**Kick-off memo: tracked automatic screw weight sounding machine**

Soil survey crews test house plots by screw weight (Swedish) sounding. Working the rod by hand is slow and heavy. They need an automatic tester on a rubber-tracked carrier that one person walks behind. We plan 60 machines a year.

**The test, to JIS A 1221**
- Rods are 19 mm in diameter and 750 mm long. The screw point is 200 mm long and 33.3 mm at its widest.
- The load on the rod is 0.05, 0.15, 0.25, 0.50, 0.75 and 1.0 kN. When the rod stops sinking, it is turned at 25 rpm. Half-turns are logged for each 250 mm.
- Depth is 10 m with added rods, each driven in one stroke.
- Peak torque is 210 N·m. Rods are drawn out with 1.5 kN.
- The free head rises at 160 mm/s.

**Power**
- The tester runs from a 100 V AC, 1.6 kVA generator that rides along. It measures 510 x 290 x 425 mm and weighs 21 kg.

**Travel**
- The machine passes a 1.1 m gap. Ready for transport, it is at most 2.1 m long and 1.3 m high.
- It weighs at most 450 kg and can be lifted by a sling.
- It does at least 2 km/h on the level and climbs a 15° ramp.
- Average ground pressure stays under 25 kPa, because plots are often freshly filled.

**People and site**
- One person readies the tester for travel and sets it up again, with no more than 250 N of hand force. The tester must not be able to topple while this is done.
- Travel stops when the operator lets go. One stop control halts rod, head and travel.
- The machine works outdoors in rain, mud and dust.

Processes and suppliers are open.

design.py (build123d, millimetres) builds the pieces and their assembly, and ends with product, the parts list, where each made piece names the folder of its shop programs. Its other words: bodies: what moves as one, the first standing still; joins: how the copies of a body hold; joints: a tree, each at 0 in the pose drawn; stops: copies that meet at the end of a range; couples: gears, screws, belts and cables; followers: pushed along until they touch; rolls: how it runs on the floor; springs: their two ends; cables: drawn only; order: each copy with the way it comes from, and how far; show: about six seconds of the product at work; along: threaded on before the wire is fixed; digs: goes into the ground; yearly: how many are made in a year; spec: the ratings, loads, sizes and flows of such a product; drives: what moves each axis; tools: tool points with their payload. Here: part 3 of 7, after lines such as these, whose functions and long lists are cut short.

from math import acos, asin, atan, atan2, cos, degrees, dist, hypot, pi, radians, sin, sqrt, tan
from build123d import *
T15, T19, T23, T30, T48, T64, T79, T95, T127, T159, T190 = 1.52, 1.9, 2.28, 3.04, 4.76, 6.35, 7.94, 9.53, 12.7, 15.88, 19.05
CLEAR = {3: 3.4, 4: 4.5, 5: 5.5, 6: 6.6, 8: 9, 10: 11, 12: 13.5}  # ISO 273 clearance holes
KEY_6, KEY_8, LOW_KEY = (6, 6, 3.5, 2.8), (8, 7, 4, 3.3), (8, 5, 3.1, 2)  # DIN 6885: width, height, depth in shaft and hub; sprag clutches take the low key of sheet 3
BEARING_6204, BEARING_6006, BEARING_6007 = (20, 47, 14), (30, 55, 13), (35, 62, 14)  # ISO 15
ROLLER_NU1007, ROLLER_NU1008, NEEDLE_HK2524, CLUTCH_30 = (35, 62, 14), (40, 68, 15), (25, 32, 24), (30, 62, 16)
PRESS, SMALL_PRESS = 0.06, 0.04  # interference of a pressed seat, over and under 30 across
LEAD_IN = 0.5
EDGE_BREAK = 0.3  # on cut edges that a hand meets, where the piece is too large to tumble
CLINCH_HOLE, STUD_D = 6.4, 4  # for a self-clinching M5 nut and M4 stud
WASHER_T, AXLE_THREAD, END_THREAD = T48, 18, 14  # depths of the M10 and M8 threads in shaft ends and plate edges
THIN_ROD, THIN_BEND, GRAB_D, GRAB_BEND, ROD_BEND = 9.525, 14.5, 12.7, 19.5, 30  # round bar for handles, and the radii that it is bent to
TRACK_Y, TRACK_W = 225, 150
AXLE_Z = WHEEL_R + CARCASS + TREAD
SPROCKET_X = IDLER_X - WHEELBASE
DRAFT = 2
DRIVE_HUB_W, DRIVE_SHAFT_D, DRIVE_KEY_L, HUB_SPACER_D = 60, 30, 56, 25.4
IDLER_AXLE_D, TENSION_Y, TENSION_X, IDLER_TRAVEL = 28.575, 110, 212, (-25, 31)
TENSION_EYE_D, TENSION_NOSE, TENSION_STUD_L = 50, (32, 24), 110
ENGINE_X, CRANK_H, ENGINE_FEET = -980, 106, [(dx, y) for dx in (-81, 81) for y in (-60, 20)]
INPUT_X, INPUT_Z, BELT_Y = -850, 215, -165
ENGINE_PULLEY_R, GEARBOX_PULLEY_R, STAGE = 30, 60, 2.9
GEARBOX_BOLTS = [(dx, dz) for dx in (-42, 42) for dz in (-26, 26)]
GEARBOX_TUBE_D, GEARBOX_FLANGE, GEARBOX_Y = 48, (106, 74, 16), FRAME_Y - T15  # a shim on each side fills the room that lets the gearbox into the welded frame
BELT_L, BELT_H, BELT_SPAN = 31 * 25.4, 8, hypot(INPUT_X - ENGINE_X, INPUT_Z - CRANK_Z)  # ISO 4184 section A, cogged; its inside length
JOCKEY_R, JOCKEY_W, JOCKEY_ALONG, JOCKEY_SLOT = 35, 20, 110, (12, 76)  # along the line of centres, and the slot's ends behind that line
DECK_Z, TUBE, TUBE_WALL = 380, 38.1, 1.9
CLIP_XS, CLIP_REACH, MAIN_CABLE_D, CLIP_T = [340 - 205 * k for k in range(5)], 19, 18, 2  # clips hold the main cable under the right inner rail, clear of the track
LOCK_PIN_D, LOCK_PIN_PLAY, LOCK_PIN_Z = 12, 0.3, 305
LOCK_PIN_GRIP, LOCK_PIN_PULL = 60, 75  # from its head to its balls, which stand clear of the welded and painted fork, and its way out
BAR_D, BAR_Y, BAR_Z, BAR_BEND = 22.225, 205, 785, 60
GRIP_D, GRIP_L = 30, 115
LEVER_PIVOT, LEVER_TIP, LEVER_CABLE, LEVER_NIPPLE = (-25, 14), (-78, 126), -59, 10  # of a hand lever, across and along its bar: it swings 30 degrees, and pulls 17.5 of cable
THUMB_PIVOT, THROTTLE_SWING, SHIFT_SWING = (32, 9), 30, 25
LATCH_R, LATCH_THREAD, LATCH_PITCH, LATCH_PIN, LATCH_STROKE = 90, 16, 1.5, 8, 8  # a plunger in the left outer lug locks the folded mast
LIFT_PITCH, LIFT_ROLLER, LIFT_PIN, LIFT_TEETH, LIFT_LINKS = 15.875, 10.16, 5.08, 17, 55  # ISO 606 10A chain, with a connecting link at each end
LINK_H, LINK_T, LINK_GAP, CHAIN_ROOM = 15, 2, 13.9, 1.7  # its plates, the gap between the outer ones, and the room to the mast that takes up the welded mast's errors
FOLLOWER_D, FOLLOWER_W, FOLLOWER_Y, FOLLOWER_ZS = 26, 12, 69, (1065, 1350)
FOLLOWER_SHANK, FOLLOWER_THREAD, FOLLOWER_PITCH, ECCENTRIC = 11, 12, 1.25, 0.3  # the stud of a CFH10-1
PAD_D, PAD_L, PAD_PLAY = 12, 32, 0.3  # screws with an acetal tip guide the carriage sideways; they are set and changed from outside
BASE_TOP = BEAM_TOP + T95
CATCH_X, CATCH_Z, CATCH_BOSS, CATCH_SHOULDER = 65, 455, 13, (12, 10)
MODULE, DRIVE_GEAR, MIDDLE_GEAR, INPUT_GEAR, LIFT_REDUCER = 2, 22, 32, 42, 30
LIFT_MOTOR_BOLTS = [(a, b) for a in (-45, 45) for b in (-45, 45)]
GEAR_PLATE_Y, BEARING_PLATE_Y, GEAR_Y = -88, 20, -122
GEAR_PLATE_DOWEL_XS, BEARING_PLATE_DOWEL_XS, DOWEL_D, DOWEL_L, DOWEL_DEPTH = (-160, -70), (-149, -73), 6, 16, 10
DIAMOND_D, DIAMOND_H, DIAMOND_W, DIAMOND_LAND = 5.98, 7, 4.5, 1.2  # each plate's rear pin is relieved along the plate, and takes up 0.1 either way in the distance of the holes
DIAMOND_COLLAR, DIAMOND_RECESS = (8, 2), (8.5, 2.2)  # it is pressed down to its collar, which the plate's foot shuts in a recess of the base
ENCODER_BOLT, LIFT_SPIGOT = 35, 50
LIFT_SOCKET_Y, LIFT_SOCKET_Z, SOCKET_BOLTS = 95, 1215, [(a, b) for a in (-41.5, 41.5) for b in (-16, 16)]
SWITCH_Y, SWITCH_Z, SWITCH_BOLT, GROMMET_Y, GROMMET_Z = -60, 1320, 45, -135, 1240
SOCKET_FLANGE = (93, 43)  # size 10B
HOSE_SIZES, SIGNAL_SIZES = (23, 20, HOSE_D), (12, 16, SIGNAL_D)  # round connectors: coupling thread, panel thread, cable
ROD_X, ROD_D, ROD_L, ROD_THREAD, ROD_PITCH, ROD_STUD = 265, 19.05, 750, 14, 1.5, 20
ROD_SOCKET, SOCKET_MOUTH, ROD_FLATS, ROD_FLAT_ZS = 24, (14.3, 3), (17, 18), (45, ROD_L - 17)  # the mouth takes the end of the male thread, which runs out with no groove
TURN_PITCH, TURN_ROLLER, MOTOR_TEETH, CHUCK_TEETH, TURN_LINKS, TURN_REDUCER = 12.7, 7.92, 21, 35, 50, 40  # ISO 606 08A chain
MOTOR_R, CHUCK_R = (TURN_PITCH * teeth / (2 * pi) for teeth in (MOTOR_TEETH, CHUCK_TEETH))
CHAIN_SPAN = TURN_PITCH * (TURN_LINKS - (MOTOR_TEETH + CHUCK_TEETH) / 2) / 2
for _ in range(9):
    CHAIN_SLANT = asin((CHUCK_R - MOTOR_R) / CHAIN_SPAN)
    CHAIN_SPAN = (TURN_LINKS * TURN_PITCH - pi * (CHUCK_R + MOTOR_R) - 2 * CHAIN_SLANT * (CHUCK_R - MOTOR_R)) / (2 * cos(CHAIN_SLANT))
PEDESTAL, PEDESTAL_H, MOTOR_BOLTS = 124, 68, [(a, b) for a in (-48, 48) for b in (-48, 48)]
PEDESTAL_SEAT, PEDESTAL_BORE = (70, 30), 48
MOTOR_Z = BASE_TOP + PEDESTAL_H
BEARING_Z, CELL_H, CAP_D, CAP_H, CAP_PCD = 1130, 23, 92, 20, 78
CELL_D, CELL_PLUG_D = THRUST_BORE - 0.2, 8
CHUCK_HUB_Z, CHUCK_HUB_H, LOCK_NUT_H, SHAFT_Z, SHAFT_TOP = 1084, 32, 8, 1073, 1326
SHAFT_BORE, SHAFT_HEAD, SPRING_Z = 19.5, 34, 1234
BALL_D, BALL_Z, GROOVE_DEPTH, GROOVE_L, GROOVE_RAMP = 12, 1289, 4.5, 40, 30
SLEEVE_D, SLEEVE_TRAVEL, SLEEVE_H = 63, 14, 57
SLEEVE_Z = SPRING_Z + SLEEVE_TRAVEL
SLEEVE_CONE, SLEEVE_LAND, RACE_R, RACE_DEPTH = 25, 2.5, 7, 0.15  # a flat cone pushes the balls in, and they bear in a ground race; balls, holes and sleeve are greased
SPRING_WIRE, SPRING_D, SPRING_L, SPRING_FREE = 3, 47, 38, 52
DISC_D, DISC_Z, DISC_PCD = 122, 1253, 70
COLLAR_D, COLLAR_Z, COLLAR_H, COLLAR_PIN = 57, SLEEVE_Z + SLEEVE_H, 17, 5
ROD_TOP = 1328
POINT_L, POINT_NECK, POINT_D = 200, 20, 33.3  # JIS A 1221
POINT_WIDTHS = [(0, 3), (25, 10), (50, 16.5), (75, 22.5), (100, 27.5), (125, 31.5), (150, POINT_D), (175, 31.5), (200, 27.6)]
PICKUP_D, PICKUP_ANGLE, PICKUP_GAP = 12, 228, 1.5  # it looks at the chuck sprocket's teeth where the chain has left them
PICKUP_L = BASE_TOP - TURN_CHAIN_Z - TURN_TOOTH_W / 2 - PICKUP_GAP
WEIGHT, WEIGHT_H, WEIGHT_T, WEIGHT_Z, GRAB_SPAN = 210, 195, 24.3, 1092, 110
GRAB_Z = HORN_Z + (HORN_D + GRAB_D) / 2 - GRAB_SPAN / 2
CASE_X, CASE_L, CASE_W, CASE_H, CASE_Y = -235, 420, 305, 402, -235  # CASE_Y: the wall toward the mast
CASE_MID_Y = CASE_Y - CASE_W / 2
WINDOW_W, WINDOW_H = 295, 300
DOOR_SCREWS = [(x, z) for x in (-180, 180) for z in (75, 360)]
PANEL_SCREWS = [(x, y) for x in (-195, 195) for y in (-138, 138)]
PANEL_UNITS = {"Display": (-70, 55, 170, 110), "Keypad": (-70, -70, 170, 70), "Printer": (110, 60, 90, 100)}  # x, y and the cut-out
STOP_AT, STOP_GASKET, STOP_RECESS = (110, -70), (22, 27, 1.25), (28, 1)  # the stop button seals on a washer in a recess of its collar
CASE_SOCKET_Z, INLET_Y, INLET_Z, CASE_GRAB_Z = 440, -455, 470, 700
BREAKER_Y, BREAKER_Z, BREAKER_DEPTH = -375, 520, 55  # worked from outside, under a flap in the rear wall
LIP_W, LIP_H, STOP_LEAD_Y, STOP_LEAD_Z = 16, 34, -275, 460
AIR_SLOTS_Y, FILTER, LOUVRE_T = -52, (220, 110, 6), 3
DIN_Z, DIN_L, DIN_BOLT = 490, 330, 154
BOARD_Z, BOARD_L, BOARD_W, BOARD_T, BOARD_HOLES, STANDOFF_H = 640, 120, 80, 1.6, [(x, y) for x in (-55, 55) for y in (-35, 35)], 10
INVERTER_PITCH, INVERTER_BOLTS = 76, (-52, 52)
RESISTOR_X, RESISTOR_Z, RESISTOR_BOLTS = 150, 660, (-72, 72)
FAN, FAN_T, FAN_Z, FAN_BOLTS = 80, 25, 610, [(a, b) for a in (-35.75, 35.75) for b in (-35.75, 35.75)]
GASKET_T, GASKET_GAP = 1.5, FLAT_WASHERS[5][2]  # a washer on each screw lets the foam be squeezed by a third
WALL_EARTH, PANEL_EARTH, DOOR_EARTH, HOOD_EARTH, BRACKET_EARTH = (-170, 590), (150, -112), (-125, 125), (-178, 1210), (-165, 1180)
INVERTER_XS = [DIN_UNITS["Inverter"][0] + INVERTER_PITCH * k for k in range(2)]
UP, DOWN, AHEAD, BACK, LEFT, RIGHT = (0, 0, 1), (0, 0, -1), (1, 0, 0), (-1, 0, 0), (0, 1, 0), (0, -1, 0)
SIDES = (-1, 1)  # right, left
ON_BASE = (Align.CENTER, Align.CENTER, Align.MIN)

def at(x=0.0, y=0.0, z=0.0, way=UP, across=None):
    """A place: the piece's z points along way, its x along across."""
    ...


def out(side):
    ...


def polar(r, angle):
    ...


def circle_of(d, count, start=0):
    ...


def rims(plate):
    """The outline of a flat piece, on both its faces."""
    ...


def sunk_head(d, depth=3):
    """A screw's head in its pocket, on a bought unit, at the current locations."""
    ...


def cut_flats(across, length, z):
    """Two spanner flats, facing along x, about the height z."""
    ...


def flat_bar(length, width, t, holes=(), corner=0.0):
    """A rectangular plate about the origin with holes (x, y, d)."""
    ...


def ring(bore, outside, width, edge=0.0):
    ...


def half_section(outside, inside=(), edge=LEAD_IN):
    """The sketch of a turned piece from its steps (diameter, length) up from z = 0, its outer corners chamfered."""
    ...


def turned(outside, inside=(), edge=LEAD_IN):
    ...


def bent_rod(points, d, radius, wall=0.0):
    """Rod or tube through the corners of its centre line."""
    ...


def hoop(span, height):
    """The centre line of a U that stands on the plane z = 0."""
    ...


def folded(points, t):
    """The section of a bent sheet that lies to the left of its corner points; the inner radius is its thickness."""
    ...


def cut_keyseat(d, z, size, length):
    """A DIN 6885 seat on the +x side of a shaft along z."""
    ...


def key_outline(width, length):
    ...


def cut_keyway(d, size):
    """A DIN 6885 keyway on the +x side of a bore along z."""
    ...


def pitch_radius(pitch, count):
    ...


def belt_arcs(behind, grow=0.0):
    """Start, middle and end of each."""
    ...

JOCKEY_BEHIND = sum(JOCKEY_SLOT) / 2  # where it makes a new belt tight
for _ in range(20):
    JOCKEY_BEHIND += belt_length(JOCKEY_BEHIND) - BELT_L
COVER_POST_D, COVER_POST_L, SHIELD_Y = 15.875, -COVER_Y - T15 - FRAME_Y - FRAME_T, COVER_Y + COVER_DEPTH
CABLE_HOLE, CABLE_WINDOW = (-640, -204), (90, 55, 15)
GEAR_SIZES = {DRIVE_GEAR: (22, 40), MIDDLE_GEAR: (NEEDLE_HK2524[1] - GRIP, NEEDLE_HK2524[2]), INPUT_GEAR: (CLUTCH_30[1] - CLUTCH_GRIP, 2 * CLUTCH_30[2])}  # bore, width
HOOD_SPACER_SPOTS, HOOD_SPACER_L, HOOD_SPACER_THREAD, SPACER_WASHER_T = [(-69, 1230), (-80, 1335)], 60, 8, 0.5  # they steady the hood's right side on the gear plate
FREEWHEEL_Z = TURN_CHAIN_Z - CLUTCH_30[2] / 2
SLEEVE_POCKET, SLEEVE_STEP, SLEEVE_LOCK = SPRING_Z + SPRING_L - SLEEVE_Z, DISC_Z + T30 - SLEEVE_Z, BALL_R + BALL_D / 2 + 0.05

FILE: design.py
def make_chuck_sleeve():
    pocket, step, lock, land = SLEEVE_POCKET, SLEEVE_STEP, SLEEVE_LOCK, BALL_Z + SLEEVE_LAND - SLEEVE_Z
    with BuildPart() as sleeve:
        with BuildSketch(Plane.XZ):
            Polygon((25, 0), (27.5, 0), (28, 0.5), (28, step), (39.5, step), (40, step + 0.5), (40, step + 7.5), (39.5, step + 8), (SLEEVE_D / 2, step + 8), (SLEEVE_D / 2, SLEEVE_H - 1),
                    (SLEEVE_D / 2 - 1, SLEEVE_H), (23, SLEEVE_H), (22.5, SLEEVE_H - 0.5), (22.5, land + (22.5 - lock) / tan(radians(SLEEVE_CONE))), (lock, land), (lock, pocket + 1), (lock + 1, pocket), (24.5, pocket), (24.5, 0.5), align=None)
            with Locations((lock + RACE_DEPTH - RACE_R, BALL_Z - SLEEVE_Z)):
                Circle(RACE_R, mode=Mode.SUBTRACT)
        revolve(axis=Axis.Z)
        with Locations(*(at(x, y, step, DOWN) for x, y in circle_of(DISC_PCD, 3))):
            Hole(4 / 2, 8)
    return sleeve.part


def make_sleeve_disc():
    with BuildPart() as disc:
        with BuildSketch():
            Circle(DISC_D / 2)
            Circle(56.4 / 2, mode=Mode.SUBTRACT)
            with Locations(*circle_of(DISC_PCD, 3)):
                Circle(CLEAR[4] / 2, mode=Mode.SUBTRACT)
        extrude(amount=T30)
    return disc.part


def make_sleeve_spring():
    return ring(SPRING_D - 2 * SPRING_WIRE, SPRING_D, SPRING_L)


RING_GROOVE = (51.5, 4.15)  # stretches the ring by 3 %
COLLAR_LIP = (COLLAR_D, (COLLAR_H - RING_GROOVE[1]) / 2)
COLLAR_STEPS = [COLLAR_LIP, RING_GROOVE, COLLAR_LIP], [(SHAFT_HEAD + 0.1, COLLAR_H)]


def make_chuck_collar():
    with BuildPart() as collar:
        revolve(half_section(*COLLAR_STEPS), Axis.Z)
        with Locations(*(at(0, s * SHAFT_HEAD / 2, COLLAR_H / 2, AHEAD) for s in SIDES)):
            Hole(COLLAR_PIN / 2 + 0.05)
    return collar.part


GROOVE_D, GROOVE_TOP = 12.7, ROD_L - (ROD_TOP - BALL_Z)
# A groove's two flanks are arcs that stand apart, and its floor lies below them by half of what a ball backs out into the sleeve's race.
# So a ball meets its flank 34 degrees up, 20 short of the broken lip. Once the steel has given, it presses with 3.3 GPa at the rated torque and 3.8 at the peak; a race of 56 HRC bears 4.1
GROOVE_SPREAD, GROOVE_RELIEF, LIP_BREAK = 0.8, 0.11, 0.15
GROOVE_X = ROD_D / 2 - GROOVE_DEPTH + GROOVE_D / 2  # the centre of the floor's arc
FLANK_R = hypot(GROOVE_X + GROOVE_RELIEF, GROOVE_SPREAD)
GROOVE_LIP = polar(ROD_D / 2, degrees(asin(GROOVE_SPREAD / FLANK_R) + acos((FLANK_R**2 + (ROD_D**2 - GROOVE_D**2) / 4) / (FLANK_R * ROD_D))))
GROOVE_RUN = GROOVE_DEPTH / tan(radians(GROOVE_RAMP))  # its ends run out gently, so that they push the freed balls outward
ROD_RUN_OUT = 2.5  # from the screw point's thread to its shoulder


def rod_blank(length):
    """A length of rod with its male thread on top."""
    with BuildPart() as blank:
        Cylinder(ROD_D / 2, length, align=ON_BASE)
        Cylinder(ROD_THREAD / 2, length + ROD_STUD, align=ON_BASE)
        chamfer(edges().group_by(Axis.Z)[-1], 1)
    return blank.part


def make_rod():
    """Of bar quenched and tempered to 40 HRC, as bolts of class 12.9 are: the chuck's peak torque tightens a joint to 930 MPa, and its stud and socket yield at 1100."""
    centre, bottom = GROOVE_X, GROOVE_TOP - GROOVE_L
    with BuildPart() as groove:
        with BuildLine() as way:
            Polyline((centre + GROOVE_DEPTH, 0, bottom - GROOVE_RUN), (centre, 0, bottom), (centre, 0, GROOVE_TOP), (centre + GROOVE_DEPTH, 0, GROOVE_TOP + GROOVE_RUN))
        with BuildSketch(Plane(way.line @ 0, x_dir=LEFT, z_dir=way.line % 0)):
            Polygon((0, 0), (-GROOVE_SPREAD, -GROOVE_RELIEF), (GROOVE_SPREAD, -GROOVE_RELIEF), align=None)
            offset(amount=GROOVE_D / 2)
        sweep(path=way.line, transition=Transition.ROUND)
    with BuildPart() as lip:
        with BuildSketch(Plane.XZ):
            SlotCenterToCenter(GROOVE_L, GROOVE_D, rotation=90)
            split(bisect_by=Plane.YZ)
        revolve(axis=Axis.Z)
    with BuildPart() as rod:
        add(rod_blank(ROD_L))
        with Locations(at(way=DOWN)):
            Hole(SOCKET_MOUTH[0] / 2, SOCKET_MOUTH[1])
            Hole(ROD_THREAD / 2, ROD_SOCKET)
            Hole((ROD_THREAD - ROD_PITCH) / 2, ROD_SOCKET + 3 * ROD_PITCH)
        with PolarLocations(0, 3):
            add(groove.part, mode=Mode.SUBTRACT)
            with Locations(*((GROOVE_LIP[0] + GROOVE_D / 2 - LIP_BREAK, s * GROOVE_LIP[1], GROOVE_TOP - GROOVE_L / 2) for s in SIDES)):
                add(lip.part, mode=Mode.SUBTRACT)
        for z in ROD_FLAT_ZS:
            cut_flats(*ROD_FLATS, z)
    return rod.part


POINT_LEVELS = [POINT_L * k / 24 for k in range(25)]


def point_corners(z):
    """The square section of the screw point at z above its tip: one right-hand twist over its length."""
    (a, wa), (b, wb) = next(pair for pair in zip(POINT_WIDTHS, POINT_WIDTHS[1:]) if z <= pair[1][0])
    return [polar((wa + (wb - wa) * (z - a) / (b - a)) / 2, 360 * z / POINT_L + 90 * k) for k in range(4)]


def make_screw_point():
    with BuildPart() as point:
        sections = [Wire.make_polygon([(x, y, z) for x, y in point_corners(z)]) for z in POINT_LEVELS]
        add(Solid.make_loft(sections))
        with Locations((0, 0, POINT_L)):
            add(rod_blank(POINT_NECK))
    return point.part


def weight(corner, radius):
    """A cast plate with a bow on each side, by which it is lifted and hangs on the horns."""
    with BuildPart() as plate:
        with BuildSketch():
            Rectangle(WEIGHT, WEIGHT_H)
            if corner:
                chamfer(vertices(), corner)
            fillet(vertices(), radius)
        extrude(amount=WEIGHT_T / 2, both=True, taper=DRAFT)
        for side in SIDES:
            with BuildLine() as bow:
                FilletPolyline(*((side * (WEIGHT / 2 - 5 + z), GRAB_Z - WEIGHT_Z + x) for x, _, z in hoop(GRAB_SPAN, 60)), radius=GRAB_BEND)
            with BuildSketch(Plane(bow.line @ 0, x_dir=UP, z_dir=bow.line % 0)):
                SlotOverall(GRAB_D + 4, GRAB_D)
            sweep(path=bow.line)
    return plate.part


def make_square_weight():
    return weight(0, 14)


def make_front_weight():
    return weight(18, 10)


# ================================================================ controller
def make_case_wrap():
    """Origin: the middle of the foot of the wall toward the mast."""
    half = CASE_L / 2
    with BuildPart() as wrap:
        extrude(folded([(half, T30 - CASE_W), (half, 0), (-half, 0), (-half, T30 - CASE_W)], T15), amount=CASE_H - T30)
        for side, y, z in ((1, CASE_MID_Y, CASE_SOCKET_Z), (-1, BREAKER_Y, BREAKER_Z)):
            with BuildSketch(Plane.YZ.offset(side * half)):
                with Locations((y - CASE_Y, z - DECK_Z)):
                    RectangleRounded(65, 35, 3)
                    with Locations(*SOCKET_BOLTS):
                        Circle(CLEAR[4] / 2)
            extrude(amount=-side * T15, mode=Mode.SUBTRACT)
        with BuildSketch(Plane.YZ.offset(-half)):
            with Locations((INLET_Y - CASE_Y, INLET_Z - DECK_Z)):
                Circle(20.5 / 2)
            with Locations((STOP_LEAD_Y - CASE_Y, STOP_LEAD_Z - DECK_Z)):
                Circle(SIGNAL_SIZES[1] / 2 + 0.25)
            with Locations((-CASE_W / 2, FAN_Z - DECK_Z)):
                with GridLocations(0, 9, 1, 7):
                    SlotOverall(60, 5)  # the fan's outlet
                with Locations(*FAN_BOLTS):
                    Circle(CLEAR[4] / 2)
        extrude(amount=T15, mode=Mode.SUBTRACT)
        with BuildSketch(Plane.XZ):
            with Locations(*((s * DIN_BOLT, DIN_Z - DECK_Z) for s in SIDES), *((x, DIN_Z - DECK_Z + z) for x in INVERTER_XS for z in INVERTER_BOLTS),
                           *((RESISTOR_X, RESISTOR_Z - DECK_Z + z) for z in RESISTOR_BOLTS)):
                Circle(CLEAR[5] / 2)
            with Locations((WALL_EARTH[0], WALL_EARTH[1] - DECK_Z)):
                Circle(STUD_D / 2)
            with Locations(*((x, BOARD_Z - DECK_Z + y) for x, y in BOARD_HOLES)):
                Circle(4.2 / 2)
        extrude(amount=T15, mode=Mode.SUBTRACT)
    return wrap.part


def make_case_floor():
    with BuildPart() as floor:
        with BuildSketch():
            RectangleRounded(CASE_L - 2 * T15, CASE_W - T30 - T15, 2)
            with Locations((0, AIR_SLOTS_Y)):
                with GridLocations(0, 14, 1, 7):
                    SlotOverall(200, 5, mode=Mode.SUBTRACT)  # air inlet
        extrude(amount=T15)
        chamfer(edges().group_by(Axis.Z)[0], EDGE_BREAK)
    return floor.part


def make_case_lip():
    """Sheds rain from an end wall."""
    with BuildPart() as lip:
        extrude(folded([(0, 0), (LIP_W, 0), (LIP_W, -LIP_H)], T15), amount=CASE_W / 2 - 4, both=True)
    return lip.part


SIDE_WINDOW, SIDE_WINDOW_Z, RIM_WINDOW = (WINDOW_W, WINDOW_H - 30, 10), CASE_H - WINDOW_H / 2 - 15, (CASE_L - 56, CASE_W - 40, 10)


def make_case_side():
    with BuildPart() as side:
        with BuildSketch():
            Rectangle(CASE_L, CASE_H - T30, align=(Align.CENTER, Align.MIN))
            with Locations((0, SIDE_WINDOW_Z)):
                RectangleRounded(*SIDE_WINDOW, mode=Mode.SUBTRACT)
            with Locations(*DOOR_SCREWS):
                Circle(CLINCH_HOLE / 2, mode=Mode.SUBTRACT)
        extrude(amount=T30)
        chamfer(rims(side), EDGE_BREAK)
    return side.part


def make_case_rim():
    with BuildPart() as rim:
        with BuildSketch():
            RectangleRounded(CASE_L, CASE_W, 3)
            RectangleRounded(*RIM_WINDOW, mode=Mode.SUBTRACT)
            with Locations(*PANEL_SCREWS):
                Circle(CLINCH_HOLE / 2, mode=Mode.SUBTRACT)
        extrude(amount=T30)
        chamfer(rims(rim), EDGE_BREAK)
    return rim.part

def make_control_panel():
    with BuildPart() as panel:
        with BuildSketch():
            RectangleRounded(CASE_L - 10, CASE_W - 10, 6)
            for x, y, length, width in PANEL_UNITS.values():
                with Locations((x, y)):
                    Rectangle(length, width, mode=Mode.SUBTRACT)
            with Locations(STOP_AT):
                Circle(22.3 / 2, mode=Mode.SUBTRACT)  # IEC 60947-5-1 D22
            with Locations(PANEL_EARTH):
                Circle(STUD_D / 2, mode=Mode.SUBTRACT)
            with Locations(*PANEL_SCREWS):
                Circle(CLEAR[5] / 2, mode=Mode.SUBTRACT)
        extrude(amount=T30)
        chamfer(rims(panel), EDGE_BREAK)
    return panel.part


def door_plate(t, foot, open_top):
    with BuildPart() as plate:
        with BuildSketch():
            with Locations((0, foot)):
                RectangleRounded(CASE_L - 26, CASE_H - foot, 5, align=(Align.CENTER, Align.MIN))
            if open_top:
                with Locations((0, CASE_H)):
                    RectangleRounded(WINDOW_W, 2 * WINDOW_H, 6, mode=Mode.SUBTRACT)
            else:
                with Locations(DOOR_EARTH):
                    Circle(STUD_D / 2, mode=Mode.SUBTRACT)
            with Locations(*DOOR_SCREWS):
                Circle(CLEAR[5] / 2, mode=Mode.SUBTRACT)
        extrude(amount=t)
        chamfer(rims(plate), EDGE_BREAK)
    return plate.part


def make_door_panel():
    return door_plate(T30, 56, False)


def make_door_frame():
    return door_plate(T95, 52, True)


CASE_GRAB_PATH = hoop(130, 46)


def make_case_handle():
    return bent_rod(CASE_GRAB_PATH, GRAB_D, GRAB_BEND)


def make_processor_board():
    return flat_bar(BOARD_L, BOARD_W, BOARD_T, [(x, y, 3.2) for x, y in BOARD_HOLES])


# ================================================================ bought parts
HEX = {4: (7, 2.8, 3.2), 5: (8, 3.5, 4.7), 6: (10, 4, 5.2), 8: (13, 5.3, 6.8), 10: (16, 6.4, 8.4), 12: (18, 7.5, 10.8)}  # across flats, bolt head, nut
SOCKET = {3: (5.5, 2.5), 4: (7, 3), 5: (8.5, 4), 6: (10, 5), 8: (13, 6), 10: (16, 8)}  # head, key


def hexagon(flats, height, z=0.0):
    with BuildSketch(Plane.XY.offset(z)) as outline:
        RegularPolygon(flats / 2, 6, major_radius=False)
    return extrude(outline.sketch, amount=height, mode=Mode.PRIVATE)


def screw(kind, d, length):
    """ISO4017, ISO4762, ISO7380, ISO7045 or a tapping screw; the shank points to -z."""
    with BuildPart() as piece:
        with BuildSketch(Plane.XZ):
            tip = (0.5, 0.8 * d) if kind == "TAPPING" else (d / 2 - min(0.6, 0.12 * d), min(0.6, 0.12 * d))
            head, high = {"ISO4762": (SOCKET.get(d, (0,))[0], d), "ISO7380": ({4: 7.6, 5: 9.5, 8: 14}.get(d), 0.55 * d), "ISO7045": (5.6, 2.4), "TAPPING": (9.1, 3.98)}.get(kind, (d, 1))
            crown = [(head / 2, 0.9 * high), (0.45 * head, high)] if kind in ("ISO4762", "ISO4017") else [(head / 2, 0.3 * high), (0.4 * head, 0.68 * high), (0.25 * head, high)]
            Polygon((0, -length), (tip[0], -length), (d / 2, tip[1] - length), (d / 2, 0), *([(head / 2, 0)] if head > d else []), *crown, (0, high), align=None)
        revolve(axis=Axis.Z)
        if kind == "ISO4017":
            add(hexagon(*HEX[d][:2]))
        elif kind in ("ISO4762", "ISO7380"):
            add(hexagon(SOCKET[d][1] if kind == "ISO4762" else {4: 2.5, 5: 3, 8: 5}[d], high, 0.45 * high), mode=Mode.SUBTRACT)
    return piece.part


def nut(d):
    with BuildPart() as piece:
        add(hexagon(HEX[d][0], HEX[d][2]))
        Hole(d / 2)
    return piece.part


def lock_nut(d):
    """ISO 10511, with a nylon insert."""
    with BuildPart() as piece:
        add(hexagon(HEX[d][0], HEX[d][2]))
        with Locations((0, 0, HEX[d][2])):
            Cone(0.47 * HEX[d][0], 0.4 * HEX[d][0], max(0.3 * d, 1.8 * (d == 4)), align=ON_BASE)
        Hole(d / 2)
    return piece.part


def make_clinch_nut():
    with BuildPart() as piece:
        add([barrel(CLINCH_HOLE, -0.9, 0), barrel(8.7, 0, 2)])
        Hole(5 / 2)
    return piece.part


def make_hood_spacer():
    with BuildPart() as spacer:
        add([hexagon(7, HOOD_SPACER_L), barrel(4, -HOOD_SPACER_THREAD, 0)])
        with Locations((0, 0, HOOD_SPACER_L)):
            Hole(4 / 2, HOOD_SPACER_THREAD)
    return spacer.part


def make_earth_stud():
    with BuildPart() as stud:
        add(barrel(STUD_D, 0, 12))
        chamfer(edges().group_by(Axis.Z)[-1], 0.45)
    return stud.part


def make_tension_stud():
    with BuildPart() as stud:
        add(barrel(10, -TENSION_STUD_L, 0))
        chamfer(edges().group_by(Axis.Z)[0], 0.6)
    return stud.part


JOCKEY_BOLT_L, JOCKEY_NECK = 50, 2.8


def make_jockey_bolt():
    """Its square neck stands in the shield's slot, so one spanner sets the jockey pulley."""
    with BuildPart() as bolt:
        revolve(Pos(0, 0, -JOCKEY_BOLT_L) * half_section([(8, JOCKEY_BOLT_L), (20, 1.5)]), Axis.Z)
        with Locations((0, 0, 1.5)):
            Cone(9.5, 4, 3, align=ON_BASE)
        add(block((-4.2, 4.2), (-4.2, 4.2), (-JOCKEY_NECK, 0), 0.5))
    return bolt.part


def buffer(d, height, stud, stud_l):
    """Origin on the plate that it is screwed to."""
    with BuildPart() as piece:
        revolve(Pos(0, 0, -stud_l) * half_section([(stud, stud_l), (d, height)], edge=0.6), Axis.Z)
    return piece.part


def make_wing_nut():
    with BuildPart() as piece:
        Cone(10, 8.2, 13, align=ON_BASE)
        with BuildSketch(Plane.XZ):
            Polygon((8, 4), (20, 12), (25, 23), (17, 26), (8, 13), align=None)
            mirror(about=Plane.YZ)
        extrude(amount=2, both=True)
        Hole(10 / 2)
    return piece.part


FOOT_SCREW_L = 50


def make_foot_screw():
    with BuildPart() as piece:
        revolve(Pos(0, 0, -FOOT_SCREW_L) * half_section([(10, FOOT_SCREW_L), (16, 20)], edge=1), Axis.Z)
        with Locations(at(0, 0, 10, LEFT)):
            Cylinder(8 / 2, 80)
    return piece.part


def make_lock_pin():
    """Origin under the head; the two balls behind its tip aren't drawn."""
    shank = LOCK_PIN_GRIP + 10
    with BuildPart() as pin:
        revolve(Pos(0, 0, -shank) * half_section([(LOCK_PIN_D - 0.05, shank), (20, 4), (14, 14), (26, 6), (8, 4)], edge=1), Axis.Z)
    return pin.part


def tube_plug(d, wall):
    with BuildPart() as plug:
        add([barrel(d - 2 * wall + SMALL_PRESS, -14, 0), barrel(d - 0.5, 0, 3)])
        add(barrel(d - 2 * wall - 5, -14, 0), mode=Mode.SUBTRACT)
    return plug.part


AXLE_COLLAR, COLLAR_SCREW = (47.6, 12.7), at(19, 5, 12.7 / 2, LEFT)


def make_axle_collar():
    with BuildPart() as collar:
        add(ring(IDLER_AXLE_D, *AXLE_COLLAR, 0.5))
        Box(30, 1.6, 30, align=(Align.MIN, Align.CENTER, Align.CENTER), mode=Mode.SUBTRACT)
        add([COLLAR_SCREW * barrel(d, *span) for d, span in ((9, (0, 20)), (CLEAR[5], (-5, 0)), (5, (-25, -5)))], mode=Mode.SUBTRACT)
    return collar.part


def make_edge_trim():
    length, width, corner = CABLE_WINDOW
    with BuildPart() as trim:
        for grow, low, high in ((6, -2, 0), (0, 0, T23), (6, T23, T23 + 2)):
            add(block((-length / 2 - grow, length / 2 + grow), (-width / 2 - grow, width / 2 + grow), (low, high), corner + grow))
        add(block((3 - length / 2, length / 2 - 3), (3 - width / 2, width / 2 - 3), (-3, 6), corner - 3), mode=Mode.SUBTRACT)
    return trim.part


def gasket(length, width, corner, rim=7):
    """A foam strip round an opening."""
    with BuildPart() as strip:
        with BuildSketch():
            RectangleRounded(length + 2 * rim, width + 2 * rim, corner + rim)
            RectangleRounded(length + 1, width + 1, corner + 0.5, mode=Mode.SUBTRACT)
        extrude(amount=GASKET_T)
    return strip.part


def quiver_trim(length):
    """Grips a sheet that lies on z = 0, over its edge along x."""
    with BuildPart() as trim:
        add(block((-length / 2, length / 2), (-2, 8), (-2, T15 + 2), 1.5, Axis.X))
        add(block((-length, length), (0, 9), (0.1, T15 - 0.1)), mode=Mode.SUBTRACT)
    return trim.part


def p_clip(d, reach):
    """Origin: its screw. The cable runs along x."""
    with BuildPart() as clip:
        with BuildSketch(Plane.YZ):
            Polygon((-7, 0), (reach, 0), (reach, CLIP_T), (-7, CLIP_T), align=None)
            with Locations((reach, d / 2 + CLIP_T)):
                Circle(d / 2 + CLIP_T)
                Circle(d / 2, mode=Mode.SUBTRACT)
        extrude(amount=6.5, both=True)
        with Locations((0, 0, CLIP_T)):
            Hole(5.3 / 2, CLIP_T)
    return clip.part


def make_latch_body():
    """Origin on the lug's outer face."""
    with BuildPart() as body:
        add([barrel(LATCH_THREAD, -6, 20), hexagon(19, 6)])
        add([barrel(LATCH_PIN + 0.05, -6, 20), barrel(11, 2, 5 + LATCH_STROKE)], mode=Mode.SUBTRACT)
    return body.part


def make_latch_pin():
    with BuildPart() as pin:
        revolve(Pos(0, 0, -T64 - LATCH_STROKE) * half_section([(LATCH_PIN, T64 + LATCH_STROKE + 2), (10.9, 3), (LATCH_PIN, 15), (16, 6), (25, 10)]), Axis.Z)
    return pin.part


CATCH_THREAD_L = 16


def make_catch_screw():
    """ISO 7379; origin on its shoulder."""
    with BuildPart() as piece:
        revolve(Pos(0, 0, -CATCH_THREAD_L) * half_section([(10, CATCH_THREAD_L), CATCH_SHOULDER, (18, 9)], edge=0.2), Axis.Z)
        add(hexagon(6, 5, CATCH_SHOULDER[1] + 4), mode=Mode.SUBTRACT)
    return piece.part


LINK_FACE, LINK_GROOVE = LINK_GAP / 2 + LINK_T + 0.1, (4, 1.1)


def link_plate(z, hole=0.0):
    with BuildPart() as plate:
        with BuildSketch(Plane.XY.offset(z)):
            with Locations((LIFT_PITCH / 2, 0)):
                SlotCenterToCenter(LIFT_PITCH, LINK_H - 2)
            if hole:
                with Locations((0, 0), (LIFT_PITCH, 0)):
                    Circle(hole / 2, mode=Mode.SUBTRACT)
        extrude(amount=LINK_T)
    return plate.part


def make_connecting_link():
    """Two hardened pins, riveted into a plate."""
    with BuildPart() as link:
        add(link_plate(-LINK_GAP / 2 - LINK_T))
        with Locations(*((x, 0, -LINK_GAP / 2 - LINK_T / 2) for x in (0, LIFT_PITCH))):
            add(turned([(LIFT_PIN, (LINK_GAP + LINK_T) / 2 + LINK_FACE), LINK_GROOVE, (LIFT_PIN, 1.5)], edge=0.1))
    return link.part


def make_link_clip():
    seat = LINK_GROOVE[0] + 0.05
    with BuildPart() as clip:
        with BuildSketch(Plane.XY.offset(LINK_FACE + 0.05)):
            with Locations((LIFT_PITCH / 2 - 0.5, 0)):
                SlotOverall(LIFT_PITCH + 8, 9)
            with Locations((LIFT_PITCH / 2, 0)):
                SlotCenterToCenter(LIFT_PITCH, seat, mode=Mode.SUBTRACT)
                SlotOverall(LIFT_PITCH - 4, LIFT_PIN + 0.4, mode=Mode.SUBTRACT)
            with Locations((LIFT_PITCH, 0)):
                Rectangle(12, seat - 0.8, mode=Mode.SUBTRACT)
        extrude(amount=LINK_GROOVE[1] - 0.1)
    return clip.part


def make_knob():
    with BuildPart() as knob:
        revolve(Pos(0, 0, -20) * half_section([(10, 20), (22, 22), (13, 16), (32, 8)], edge=0.6), Axis.Z)
    return knob.part


def make_pivot_clip():
    with BuildPart() as clip:
        add(ring(9, 18.5, 1.1))
        with Locations((9, 0)):
            Box(14, 7.6, 4, mode=Mode.SUBTRACT)
    return clip.part


def dowel(d, length):
    return turned([(d, length)])


def make_diamond_pin():
    """A round shank that is pressed in, a collar, and a head that bears only on two lands, which face along y. Origin: under the collar."""
    (collar_d, collar_h), land = DIAMOND_COLLAR, sqrt(DIAMOND_D**2 - DIAMOND_LAND**2) / 2
    with BuildPart() as pin:
        Cylinder(DOWEL_D / 2, DOWEL_L - DIAMOND_H - collar_h, align=(Align.CENTER, Align.CENTER, Align.MAX))
        Cylinder(collar_d / 2, collar_h, align=ON_BASE)
        Cylinder(DIAMOND_D / 2, collar_h + DIAMOND_H, align=ON_BASE)
        chamfer(rims(pin), LEAD_IN)
        with BuildSketch(Plane.XY.offset(collar_h)):
            Polygon((DIAMOND_W / 2, 0), (DIAMOND_LAND / 2, -land), (DIAMOND_LAND / 2, -DOWEL_D), (DOWEL_D, -DOWEL_D), (DOWEL_D, DOWEL_D), (DIAMOND_LAND / 2, DOWEL_D), (DIAMOND_LAND / 2, land), align=None)
            mirror(about=Plane.YZ)
        extrude(amount=DIAMOND_H, mode=Mode.SUBTRACT)
    return pin.part


def key(size, length):
    """Form A, with round ends."""
    with BuildPart() as piece:
        extrude(key_outline(size[0], length), amount=size[1])
    return piece.part


def square_key(size, length):
    """Form B."""
    return flat_bar(length, *size[:2])


def bearing(bore, outside, width, race=None):
    """The inner and the outer ring; race: the diameter on which rollers run."""
    between = race or bore + 0.32 * (outside - bore)
    return turned([(between, width)], [(bore, width)], 0.3), turned([(outside, width)], [(between + 0.1, width)], 0.3)


def make_sprag_inner():
    with BuildPart() as inner:
        add(bearing(*CLUTCH_30)[0])
        cut_keyway(CLUTCH_30[0], LOW_KEY)
    return inner.part


def block(x, y, z, radius=0.0, edges_along=Axis.Z):
    """A box between the given pairs of coordinates, with rounded edges."""
    with BuildPart() as piece:
        with Locations((x[0], y[0], z[0])):
            Box(x[1] - x[0], y[1] - y[0], z[1] - z[0], align=Align.MIN)
        if radius:
            fillet(edges().filter_by(edges_along) if edges_along else edges(), radius)
    return piece.part


def barrel(d, start, end, x=0.0, y=0.0):
    """A cylinder along z."""
    return Solid.make_cylinder(d / 2, end - start, Plane((x, y, start)))


OUTPUT_D = 35
STAGE_SPAN = hypot(INPUT_X - SPROCKET_X, INPUT_Z - AXLE_Z) / 3
STAGE_PINION_R, STAGE_WHEEL_R = STAGE_SPAN / (1 + STAGE) - 0.3, STAGE_SPAN * STAGE / (1 + STAGE) - 0.3
LAY_SPOTS = [((INPUT_X - SPROCKET_X) * k / 3, (INPUT_Z - AXLE_Z) * k / 3) for k in (1, 2)]
DRUM_D, DRUM_ZS, BRAKE_ARM = 96, (-78, -52), (15, 70)  # the spring brake sits on the slow layshaft, between the shift and the tracks, and so holds in neutral; its arm's eye


def layshaft(pinion, wheel, braked=False):
    """A shaft of the gearbox with a pinion and a wheel between the given heights; their teeth aren't drawn."""
    with BuildPart() as shaft:
        add([barrel(20, -49.9, 49.9), barrel(2 * STAGE_PINION_R, *pinion), barrel(2 * STAGE_WHEEL_R, *wheel)])
        if braked:
            add([barrel(20, DRUM_ZS[0] + 4, 0), barrel(DRUM_D - 10, DRUM_ZS[0] + 4, DRUM_ZS[1] - 2)])
    return shaft.part


def make_gearbox():
    """Origin on the axle, z toward the machine's right."""
    dx, dy, (bx, by) = INPUT_X - SPROCKET_X, INPUT_Z - AXLE_Z, LAY_SPOTS[0]
    with BuildPart() as case:
        for grow, half in ((0, 52), (7, 6)):
            with BuildSketch():
                Polygon((68 + grow, -62 - grow), (68 + grow, 75 + grow), (-90, dy + 52 + grow), (dx - 50 - grow, dy + 52 + grow), (dx - 50 - grow, dy - 55 - grow), (-70, -62 - grow), align=None)
                fillet(vertices(), 42 + grow)
            extrude(amount=half, both=True)
        Cylinder(GEARBOX_TUBE_D / 2, 2 * (TRACK_Y - DRIVE_HUB_W / 2 - 15))
        with Locations(at(z=GEARBOX_Y), at(z=-GEARBOX_Y, way=DOWN)):
            Box(*GEARBOX_FLANGE, align=(Align.CENTER, Align.CENTER, Align.MAX))
            with Locations(*GEARBOX_BOLTS):
                Hole(8 / 2, GEARBOX_FLANGE[2])
        add([barrel(DRUM_D, *DRUM_ZS, bx, by), block((bx + BRAKE_ARM[0], bx + BRAKE_ARM[0] + 12), (by + 15, by + BRAKE_ARM[1] + 5), (DRUM_ZS[0] - 6, DRUM_ZS[0]), 3)])  # the brake's cover and arm
        add([barrel(DRUM_D - 6, DRUM_ZS[0] + 3, DRUM_ZS[1] - 1, bx, by), barrel(20.1, DRUM_ZS[0] + 3, 0, bx, by)], mode=Mode.SUBTRACT)
        add(barrel(44, 0, -BELT_Y - 24, dx, dy))
        add([barrel(22, -50, 150, dx, dy), barrel(OUTPUT_D + 0.1, -200, 200)] + [barrel(20.1, -50, 50, *spot) for spot in LAY_SPOTS], mode=Mode.SUBTRACT)
        add([barrel(2 * STAGE_WHEEL_R + 4, -44, 44, *spot) for spot in [(0, 0), *LAY_SPOTS]] + [barrel(2 * STAGE_PINION_R + 4, -44, 44, dx, dy)], mode=Mode.SUBTRACT)
        add([block((-75, -60), (dy + 45, dy + 66), (z - 10, z + 10)) for z in (-30, 30)])  # steering clutch levers
    return case.part


def keyed_shaft(steps, key_at, tap):
    with BuildPart() as shaft:
        revolve(half_section(steps), Axis.Z)
        cut_keyseat(steps[-1][0], *key_at)
        with Locations((0, 0, sum(length for _, length in steps))):
            Hole(tap / 2, 18)
    return shaft.part


OUTPUT_Y, PULLEY_W, PULLEY_BORE, PULLEY_KEY_L = 0.5, 24, 18, 18
OUTPUT_STEPS = [(2 * STAGE_WHEEL_R, 12), (OUTPUT_D, TRACK_Y - DRIVE_HUB_W / 2 - OUTPUT_Y - 12), (DRIVE_SHAFT_D, DRIVE_HUB_W - 0.5)]
INPUT_Y, CRANK_Y = 49.5, -60.5
INPUT_STEPS = [(21.9, 17.5), (2 * STAGE_PINION_R, 14), (21.9, INPUT_Y - 31.5 - BELT_Y - PULLEY_W / 2), (PULLEY_BORE, PULLEY_W - 0.5)]
CRANK_STEPS = [(24.9, CRANK_Y - BELT_Y - PULLEY_W / 2), (PULLEY_BORE, PULLEY_W - 0.5)]


def pulley(r, drum=0):
    """A V-pulley for an A belt, whose inside lies at r, 3 clear of the groove's floor."""
    with BuildPart() as wheel:
        with BuildSketch(Plane.XZ):
            half = PULLEY_W / 2
            Polygon((PULLEY_BORE / 2, -half), (drum or r + 10, -half), *([(drum, -9), (r + 10, -9)] if drum else []), (r + 10, -7.5), (r - 3, -2.95), (r - 3, 2.95), (r + 10, 7.5), (r + 10, 9), (20, 9), (20, half), (PULLEY_BORE / 2, half), align=None)
        revolve(axis=Axis.Z)
        cut_keyway(PULLEY_BORE, KEY_6)
    return wheel.part


def loop_outline(r0, r1, span):
    """The outline round two wheels, at the origin and span along x."""
    a = degrees(acos((r0 - r1) / span))
    with BuildSketch() as outline:
        with BuildLine():
            near, far = [polar(r0, s * a) for s in SIDES], [(span + polar(r1, s * a)[0], polar(r1, s * a)[1]) for s in SIDES]
            ThreePointArc(near[0], (-r0, 0), near[1])
            ThreePointArc(far[0], (span + r1, 0), far[1])
            for ends in zip(near, far):
                Line(*ends)
        make_face()
    return outline.sketch


def belt_outline(grow, z):
    arcs = belt_arcs(JOCKEY_BEHIND, grow)
    with BuildSketch(Plane.XY.offset(z)) as outline:
        with BuildLine():
            for arc, following in zip(arcs, arcs[1:] + arcs[:1]):
                ThreePointArc(*arc)
                Line(arc[2], following[0])
        make_face()
    return outline.sketch


def make_v_belt():
    with BuildPart() as belt:  # ISO 4184 section A, 13 x 8; its cogs aren't drawn
        extrude(belt_outline(BELT_H, 0), amount=6.45, both=True)
        extrude(belt_outline(0, 0), amount=6.45, both=True, mode=Mode.SUBTRACT)
        for side in SIDES:
            loft([belt_outline(0, 4 * side), belt_outline(BELT_H - 1, 6.45 * side)], ruled=True, mode=Mode.SUBTRACT)
    return belt.part


JOCKEY_HUB = (BELT_Y - SHIELD_Y + WASHER_T, JOCKEY_W / 2 + 2)  # its ends, from the belt's middle


def make_jockey_hub():
    with BuildPart() as hub:
        add([barrel(20, *JOCKEY_HUB), barrel(26, -6, 6)])
        Hole(8.2 / 2)
    return hub.part


def make_jockey_pulley():
    with BuildPart() as wheel:
        Cylinder(JOCKEY_R, JOCKEY_W)
        chamfer(edges().filter_by(GeomType.CIRCLE), LEAD_IN)
        add([barrel(2 * JOCKEY_R - 4, *span) for span in ((-JOCKEY_W, -6), (6, JOCKEY_W))], mode=Mode.SUBTRACT)
        Hole(26.1 / 2)
    return wheel.part


def make_engine():
    """Origin on the bed, under the crankshaft."""
    with BuildPart() as engine:
        add([block((-98, 98), (-78, 40), (0, 16), 8), block((-92, 92), (-90, 50), (12, 205), 35, Axis.Y), block((60, 150), (-55, 45), (110, 200), 10, Axis.X)])
        add([block((x, x + 4), (-66, 50), (100, 212), 8, Axis.X) for x in range(98, 142, 10)])  # cooling fins
        with Locations(at(0, -90, CRANK_H, RIGHT)):
            Cylinder(30, 20, align=ON_BASE)
        with Locations(at(0, -110, CRANK_H, RIGHT)):
            Hole(25 / 2, 50)
        with Locations(*(at(dx, y, 0, DOWN) for dx, y in ENGINE_FEET)):
            Hole(8 / 2, 15)
    return engine.part


def make_engine_shroud():
    with BuildPart() as shroud:
        with Locations(at(0, 50, CRANK_H + 4, LEFT)):
            Cylinder(100, 45, align=ON_BASE)
            with Locations((0, 0, 45)):
                Cone(84, 66, 30, align=ON_BASE)
                with PolarLocations(76, 16):
                    Box(16, 7, 44, mode=Mode.SUBTRACT)
    return shroud.part


def make_engine_tank():
    with BuildPart() as tank:
        add([block((-160, 10), (-128, 110), (212, 305), 22, None), block((-164, 14), (-132, 114), (256, 262), 24), block((-80, -10), (-70, 30), (205, 220))])
        add(barrel(58, 300, 325, -75, 0))
    return tank.part


def make_engine_muffler():
    with BuildPart() as muffler:
        add([block((30, 160), (-125, -10), (220, 315), 16, None), block((30, 160), (5, 110), (220, 325), 16, None), block((34, 56), (-40, 30), (205, 240))])
    return muffler.part


def make_grip():
    return turned([(34, 6), (GRIP_D, GRIP_L - 6)], [(21.5, GRIP_L - 5), (4, 5)], 2)


LEVER_AXIS, LEVER_HEEL, ADJUSTER_L = at(0, *LEVER_PIVOT, AHEAD), 5, 10


def make_lever_bracket():
    """Along the bar's z; its fork hangs to -y."""
    with BuildPart() as bracket:
        add([barrel(34, 0, 22), block((-7, 7), (LEVER_CABLE - 8, -12), (0, 22), 3, Axis.X), barrel(9, -ADJUSTER_L, 0, 0, LEVER_CABLE)])
        add([block((-3.1, 3.1), (LEVER_CABLE - 9, -17.5), (LEVER_HEEL, 23)), barrel(3, -ADJUSTER_L, LEVER_HEEL, 0, LEVER_CABLE)], mode=Mode.SUBTRACT)
        add([LEVER_AXIS * barrel(*size) for size in ((5, -7, 7), (9, 7, 9), (9, -9, -7))])
        Hole(BAR_D / 2)
    return bracket.part


def make_hand_lever():
    y, z = LEVER_TIP
    with BuildPart() as lever:
        with BuildSketch(Plane.YZ):
            Polygon((LEVER_CABLE - 6, LEVER_HEEL), (-32, LEVER_HEEL), (-22, 18), (-34, 40), (-52, 70), (y, z), (y - 7, z - 3), (-63, 66), (-54, 34), (LEVER_CABLE - 6, 16), align=None)
            with Locations((LEVER_CABLE, LEVER_NIPPLE)):
                Circle(6 / 2, mode=Mode.SUBTRACT)
            with Locations(LEVER_PIVOT):
                Circle(6)
                Circle(5.1 / 2, mode=Mode.SUBTRACT)
        extrude(amount=3, both=True)
    return lever.part


THUMB_AXIS, THUMB_W, THUMB_PEG = at(0, *THUMB_PIVOT, LEFT, UP), 8, (4, 13)  # a stop peg's diameter, and its distance from the pivot


def thumb_housing(low, high):
    """Along the bar's z, with its pivot along y. Two pegs stop its lever at these angles to the bar."""
    d, radius = THUMB_PEG
    aside = degrees(asin((THUMB_W + d) / 2 / radius))
    with BuildPart() as housing:
        add([barrel(34, 0, 18), block((-14, 14), (12, 24), (0, 18), 4)])
        add([THUMB_AXIS * barrel(*size) for size in ((32, -10, -3.1), (6, -4, 4), (12, 3.1, 5), *((d, -4, 3, *polar(radius, a)) for a in (low - aside, high + aside)))])
        Hole(BAR_D / 2)
    return housing.part


def thumb_lever(reach):
    with BuildPart() as lever:
        add([barrel(16, -3, 3), block((0, reach), (-THUMB_W / 2, THUMB_W / 2), (-3, 3)), barrel(18, -3, 8, reach)])
        Hole(6.1 / 2)
    return lever.part


def make_kill_switch():
    """Along the bar's z; its button stands to +y."""
    with BuildPart() as switch:
        add([barrel(34, 0, 16), block((-11, 11), (12, 30), (0, 16), 3), at(0, 30, 8, LEFT) * barrel(14, 0, 7)])
        Hole(BAR_D / 2)
    return switch.part


GENERATOR_MID = 190  # half the length of its red shell
GENERATOR_ROWS = [(0, 290, 12, 372), (110, 288, 12, 364), (GENERATOR_MID, 278, 14, 345), (228, 262, 28, 318), (255, 225, 60, 280)]  # x, width, bottom, top


def generator_body(rows):
    with BuildPart() as shell:
        for x, width, bottom, top in rows:
            with BuildSketch(Plane.YZ.offset(x)):
                with Locations((0, (top + bottom) / 2)):
                    Rectangle(width, top - bottom)
                corners = vertices().sort_by(Axis.Y)
                fillet(corners[2:], 72)
                fillet(vertices().sort_by(Axis.Y)[:2], 22)
        loft()
    return shell.part


def make_generator():
    rows = GENERATOR_ROWS[:3]
    with BuildPart() as shell:
        add(generator_body([(-x, *rest) for x, *rest in rows[:0:-1]] + rows))
        with BuildSketch(Plane.XZ):
            Polygon((-170, 330), (175, 330), (120, 412), (30, 425), (-60, 425), (-125, 408), align=None)
            fillet(vertices().sort_by(Axis.Y)[2:], 50)
            with Locations((-8, 381)):
                SlotOverall(185, 34, mode=Mode.SUBTRACT)
        extrude(amount=27, both=True)
        add([barrel(36, 0, 20, x, y) for x in (-150, 150) for y in (-100, 100)])
        add([block((95, 160), (-150, -122), (45, 105), 10, Axis.Y), block((95, 160), (-150, -116), (130, 215), 10, Axis.Y), block((-130, -55), (-150, -126), (270, 300), 10, Axis.Y)], mode=Mode.SUBTRACT)  # switch, starter and choke
        add(block((118, 138), (-140, -110), (140, 205), 6, Axis.Y))
        add([block((-GENERATOR_MID, GENERATOR_MID), ys, (228, 231)) for ys in ((-150, -138), (138, 150))], mode=Mode.SUBTRACT)  # a crease along each side
        add(block((-182, 85), (-150, -128), (32, 310), 16, Axis.Y) - block((-180, 83), (-150, -128), (34, 308), 14, Axis.Y), mode=Mode.SUBTRACT)  # the service cover's seam
        add([at(128, -120, 75, RIGHT) * barrel(34, 0, 10), block((123, 133), (-139, -128), (60, 90), 3, Axis.Y), block((-112, -78), (-134, -122), (280, 290), 3, Axis.Y)])  # the switch's knob and the choke's lever
        with Locations(at(-30, -143, 285, RIGHT), *(at(x, s * 27, 382, out(s)) for x in (-120, 112) for s in SIDES)):
            sunk_head(16, 6)  # the screws of cover and handle
        add([block((-175, -120), (-150, -136), (z, z + 5)) for z in range(60, 130, 14)], mode=Mode.SUBTRACT)
    return shell.part


def make_generator_end():
    with BuildPart() as end:
        add(generator_body(GENERATOR_ROWS[2:]))
        add(block((245, 260), (-85, 85), (150, 255), 12, Axis.X), mode=Mode.SUBTRACT)
        add([block((240, 253), (y - 22, y + 22), (175, 230), 6, Axis.X) for y in (-40, 40)])  # outlets
        add([block((249, 260), (-80, 80), (z, z + 6)) for z in range(80, 135, 13)], mode=Mode.SUBTRACT)
    return end.part


def make_fuel_cap():
    neck, top = 352, 392
    with BuildPart() as cap:
        add(block((GENERATOR_MID + 1, GENERATOR_MID + 36), (-40, 40), (310, neck), 8))  # the spill tray
        add(generator_body(GENERATOR_ROWS[2:]), mode=Mode.SUBTRACT)
        with Locations((GENERATOR_MID + 6, 0, 0)):
            add([barrel(56, neck, top), barrel(20, top, top + 10)])
            with PolarLocations(28, 10):
                add(block((-3, 3), (-4, 4), (neck + 4, top - 4)))
    return cap.part


def make_follower_stud():
    with BuildPart() as stud:
        revolve(Pos(0, 0, -FOLLOWER_SHANK - FOLLOWER_THREAD) * half_section([(10, FOLLOWER_SHANK + FOLLOWER_THREAD)], edge=0.2), Axis.Z)
        with Locations((ECCENTRIC, 0)):
            add(turned([(16, 0.6), (12, FOLLOWER_W), (16, 0.8)], edge=0.2))
    return stud.part


PAD_TIP = (9, 3)


def make_slide_pad():
    """Origin on its acetal tip."""
    with BuildPart() as pad:
        revolve(half_section([PAD_TIP, (PAD_D, PAD_L - PAD_TIP[1])]), Axis.Z)
        add(hexagon(6, 6, PAD_L - 6), mode=Mode.SUBTRACT)
    return pad.part


def make_follower_roller():
    return turned([(FOLLOWER_D, FOLLOWER_W - 0.1)], [(12.06, FOLLOWER_W - 0.1)], 0.3)


def make_lift_motor():
    """Origin on the flange; the shaft points to -z."""
    with BuildPart() as motor:
        add([block((-57, 57), (-57, 57), (0, 90), 8), barrel(LIFT_SPIGOT - 0.1, -6, 0), barrel(102, 90, 205), barrel(110, 205, 256)])
        with Locations((0, 0, 147)):
            with PolarLocations(52, 20):
                Box(8, 3, 104)
        with Locations(*(at(a, b, 0, DOWN) for a, b in LIFT_MOTOR_BOLTS)):
            Hole(8 / 2, 16)
        add(barrel(26.1, -6, 40), mode=Mode.SUBTRACT)
    return motor.part


DRIVE_GEAR_Y, (DRIVE_BORE, DRIVE_W) = GEAR_Y + CLUTCH_30[2], GEAR_SIZES[DRIVE_GEAR]
LIFT_MOTOR_STEPS = [(26, GEAR_PLATE_Y + 39.5 - DRIVE_GEAR_Y), (DRIVE_BORE, DRIVE_W - 0.5)]
TURN_MOTOR_STEPS = [(36, MOTOR_Z + 39.5 - BASE_TOP - BEARING_6006[2]), (30, BASE_TOP + BEARING_6006[2] - FREEWHEEL_Z - 0.5)]


def make_turn_motor():
    with BuildPart() as motor:
        add([block((-PEDESTAL / 2, PEDESTAL / 2), (-PEDESTAL / 2, PEDESTAL / 2), (0, 16), 10), block((-59, 59), (-59, 59), (16, 104), 30), barrel(PEDESTAL_SEAT[0] - 0.1, -5, 0), barrel(96, 104, 215)])
        with Locations((0, 0, 160)):
            with PolarLocations(50, 24):
                Box(10, 3.5, 112)
        with BuildSketch(Plane.XY.offset(215)):
            RectangleRounded(114, 114, 34)
        extrude(amount=95)  # over brake and fan
        chamfer(edges().group_by(Axis.Z)[-1], 9)
        add(block((-15, 62), (50, 108), (165, 266), 6))  # terminal box
        add(block((-16, 63), (98, 99), (164, 267)) - block((-14, 61), (98, 99), (166, 265)), mode=Mode.SUBTRACT)  # its lid's seam and screws
        with Locations(*(at(x, 108, z, LEFT) for x in (-3, 50) for z in (174, 257))):
            sunk_head(8)
        add([at(x, s * 57, 223, out(s)) * barrel(6, -4, 2) for s, x in ((-1, -20), (-1, 20), (1, -20))] + [at(57, s * 20, 223, AHEAD) * barrel(6, -4, 2) for s in SIDES])  # the fan cover's screws
        add([barrel(9, 104, 110, *spot) for spot in circle_of(124, 4, 45)])  # and the gear case's
        with BuildSketch(Plane.XY.offset(92)):
            Rectangle(PEDESTAL, PEDESTAL)
            RectangleRounded(116, 116, 29, mode=Mode.SUBTRACT)
        extrude(amount=1, mode=Mode.SUBTRACT)  # its seam
        with Locations((0, 0, 310)):
            with PolarLocations(28, 10):
                Box(26, 6, 6, mode=Mode.SUBTRACT)
        with Locations(*(at(a, b, 0, DOWN) for a, b in MOTOR_BOLTS)):
            Hole(8 / 2, 16)
        add(barrel(36.1, -5, 40), mode=Mode.SUBTRACT)
    return motor.part


def chain_pins():
    """The chuck chain's pins, in a frame with the motor at the origin and the chuck on +x."""
    a, straight = 90 + degrees(CHAIN_SLANT), CHAIN_SPAN * cos(CHAIN_SLANT)
    small, large = MOTOR_R * radians(180 - a), CHUCK_R * radians(a)
    on_motor, on_chuck = (pitch_radius(TURN_PITCH, teeth) for teeth in (MOTOR_TEETH, CHUCK_TEETH))
    for k in range(TURN_LINKS):
        s = min(k, TURN_LINKS - k) * TURN_PITCH
        if s <= large:
            x, y = polar(on_chuck, degrees(s / CHUCK_R))
            x += CHAIN_SPAN
        elif s <= large + straight:
            (x, y), (dx, dy) = polar(on_chuck, a), polar(s - large, a + 90)
            x, y = x + dx + CHAIN_SPAN, y + dy
        else:
            x, y = polar(on_motor, 180 - degrees((large + straight + small - s) / MOTOR_R))
        yield x, y * (1 if k <= TURN_LINKS / 2 else -1)


def make_chuck_chain():
    with BuildPart() as chain:
        for z in (-5.5, 4):
            extrude(Pos(0, 0, z) * (loop_outline(MOTOR_R + 5.5, CHUCK_R + 5.5, CHAIN_SPAN) - loop_outline(MOTOR_R - 5.5, CHUCK_R - 5.5, CHAIN_SPAN)), amount=1.5, dir=UP)
        with Locations(*chain_pins()):
            Cylinder(TURN_ROLLER / 2, 8)
    return chain.part


def make_lock_nut():
    with BuildPart() as piece:
        revolve(half_section([(52, LOCK_NUT_H)], [(BEARING_6007[0], LOCK_NUT_H)]), Axis.Z)
        with PolarLocations(26, 4):
            Box(4, 5, 30, mode=Mode.SUBTRACT)
    return piece.part


def make_encoder():
    with BuildPart() as encoder:
        add([barrel(46, 0, 24), block((-8, 8), (-ENCODER_BOLT - 6, ENCODER_BOLT + 6), (0, 2), 4)])
        Hole(20.1 / 2)
        with Locations(*((0, s * ENCODER_BOLT) for s in SIDES)):
            Hole(CLEAR[4] / 2)
    return encoder.part


def make_encoder_hub():
    with BuildPart() as hub:
        add(barrel(20, 1, 32))
        Hole(12 / 2)
        with Locations(at(10, 0, 28, AHEAD)):
            Hole(3 / 2, 10)
    return hub.part


def make_hub_screw():
    with BuildPart() as piece:
        add(barrel(3, -4, 0))
        add(hexagon(1.5, 2, -2), mode=Mode.SUBTRACT)
    return piece.part


def make_limit_switch():
    with BuildPart() as switch:
        add(block((-14, 23), (-7, 7), (0, 14), 1))
        with Locations((-8, 0), (8, 0)):
            Hole(CLEAR[4] / 2)
    return switch.part


def make_pickup():
    with BuildPart() as pickup:
        add([barrel(PICKUP_D, -PICKUP_L, 16), barrel(6, 16, 22), hexagon(17, 4)])
    return pickup.part


CELL_PLUG_STEPS = [(CELL_PLUG_D, 5), (9, 30)]


def make_load_cell():
    with BuildPart() as cell:
        add(ring(50, CELL_D, CELL_H, 0.5))
        with Locations(at(0, CELL_D / 2, CELL_H / 2, LEFT)):
            Hole(CELL_PLUG_D / 2, CELL_PLUG_STEPS[0][1] + 1)
    return cell.part


def wall_box(length, width, height, span):
    """A small enclosure with two tapped holes in its back."""
    with BuildPart() as box:
        add(block((-length / 2, length / 2), (-width / 2, width / 2), (0, height), 6))
        with BuildSketch(Plane.XY.offset(height - 9)):
            Rectangle(length + 2, width + 2)
            RectangleRounded(length - 2, width - 2, 5, mode=Mode.SUBTRACT)
        extrude(amount=1, mode=Mode.SUBTRACT)  # the lid's seam
        with Locations(*(at(s * span, 0, 0, DOWN) for s in SIDES)):
            Hole(4 / 2, 10)
    return box.part

def make_jog_switch():
    with BuildPart() as box:
        add(wall_box(110, 70, 42, SWITCH_BOLT))
        add([barrel(26, 42, 50, x) for x in (-28, 28)])
        with Locations((0, 0, 42)):
            with GridLocations(96, 56, 2, 2):
                sunk_head(8)  # the lid's screws
    return box.part


PIN_CONTACT, SLEEVE_CONTACT = 1.6, 2


def contacts(d, start, end):
    """The 42 pins of an insert, or the holes that take them."""
    return [barrel(d, start, end, 7 * (a - 3), 4.5 * (b - 2.5)) for a in range(7) for b in range(6)]


def panel_housing():
    length, width = SOCKET_FLANGE
    with BuildPart() as housing:
        add([block((-length / 2, length / 2), (-width / 2, width / 2), (0, 8), 4), block((-36.5, 36.5), (-width / 2, width / 2), (8, 28), 4), block((-30, 30), (-15, 15), (-5, 0), 2)])
        add([block((x - 5, x + 5), (-22.1, 22.1), (20, 24)) for x in (-22, 22)])  # catches
        add(block((-31, 31), (-16, 16), (12, 28), 2), mode=Mode.SUBTRACT)
        with Locations(*(at(a, b, 0, DOWN) for a, b in SOCKET_BOLTS)):
            Hole(4 / 2, 8)
    return housing.part


def make_socket():
    """The controller's outlet: at every joint the side that feeds has the shrouded contacts."""
    with BuildPart() as socket:
        add(panel_housing())
        add(contacts(SLEEVE_CONTACT, 3, 12), mode=Mode.SUBTRACT)
    return socket.part


def make_inlet():
    with BuildPart() as inlet:
        add([panel_housing(), *contacts(PIN_CONTACT, 12, 22)])
    return inlet.part


def plug(height, outlet):
    """outlet: the place of its cable gland."""
    with BuildPart() as hood:
        add([block((-31, 31), (-16, 16), (14, 28), 2), block((-36.5, 36.5), (-21.5, 21.5), (28, height), 6), outlet * hexagon(28, 8), outlet * barrel(26, 8, GLAND_L)])
        with BuildSketch(Plane.YZ.offset(17), Plane.YZ.offset(-27)):
            Polygon((21, 60), (21, 54), (22.2, 54), (22.2, 19.9), (21.6, 19.9), (21.6, 18), (22.6, 14), (23.6, 14), (23.6, 60), align=None)  # latches
            mirror(about=Plane.YZ)
        extrude(amount=10)
        add(outlet * barrel(MAIN_CABLE_D + 0.4, -20, GLAND_L), mode=Mode.SUBTRACT)
    return hood.part


GLAND_L, PLUG_OUTLET, SIDE_OUTLET = 20, at(z=72), at(-36.5, 0, 45, BACK)
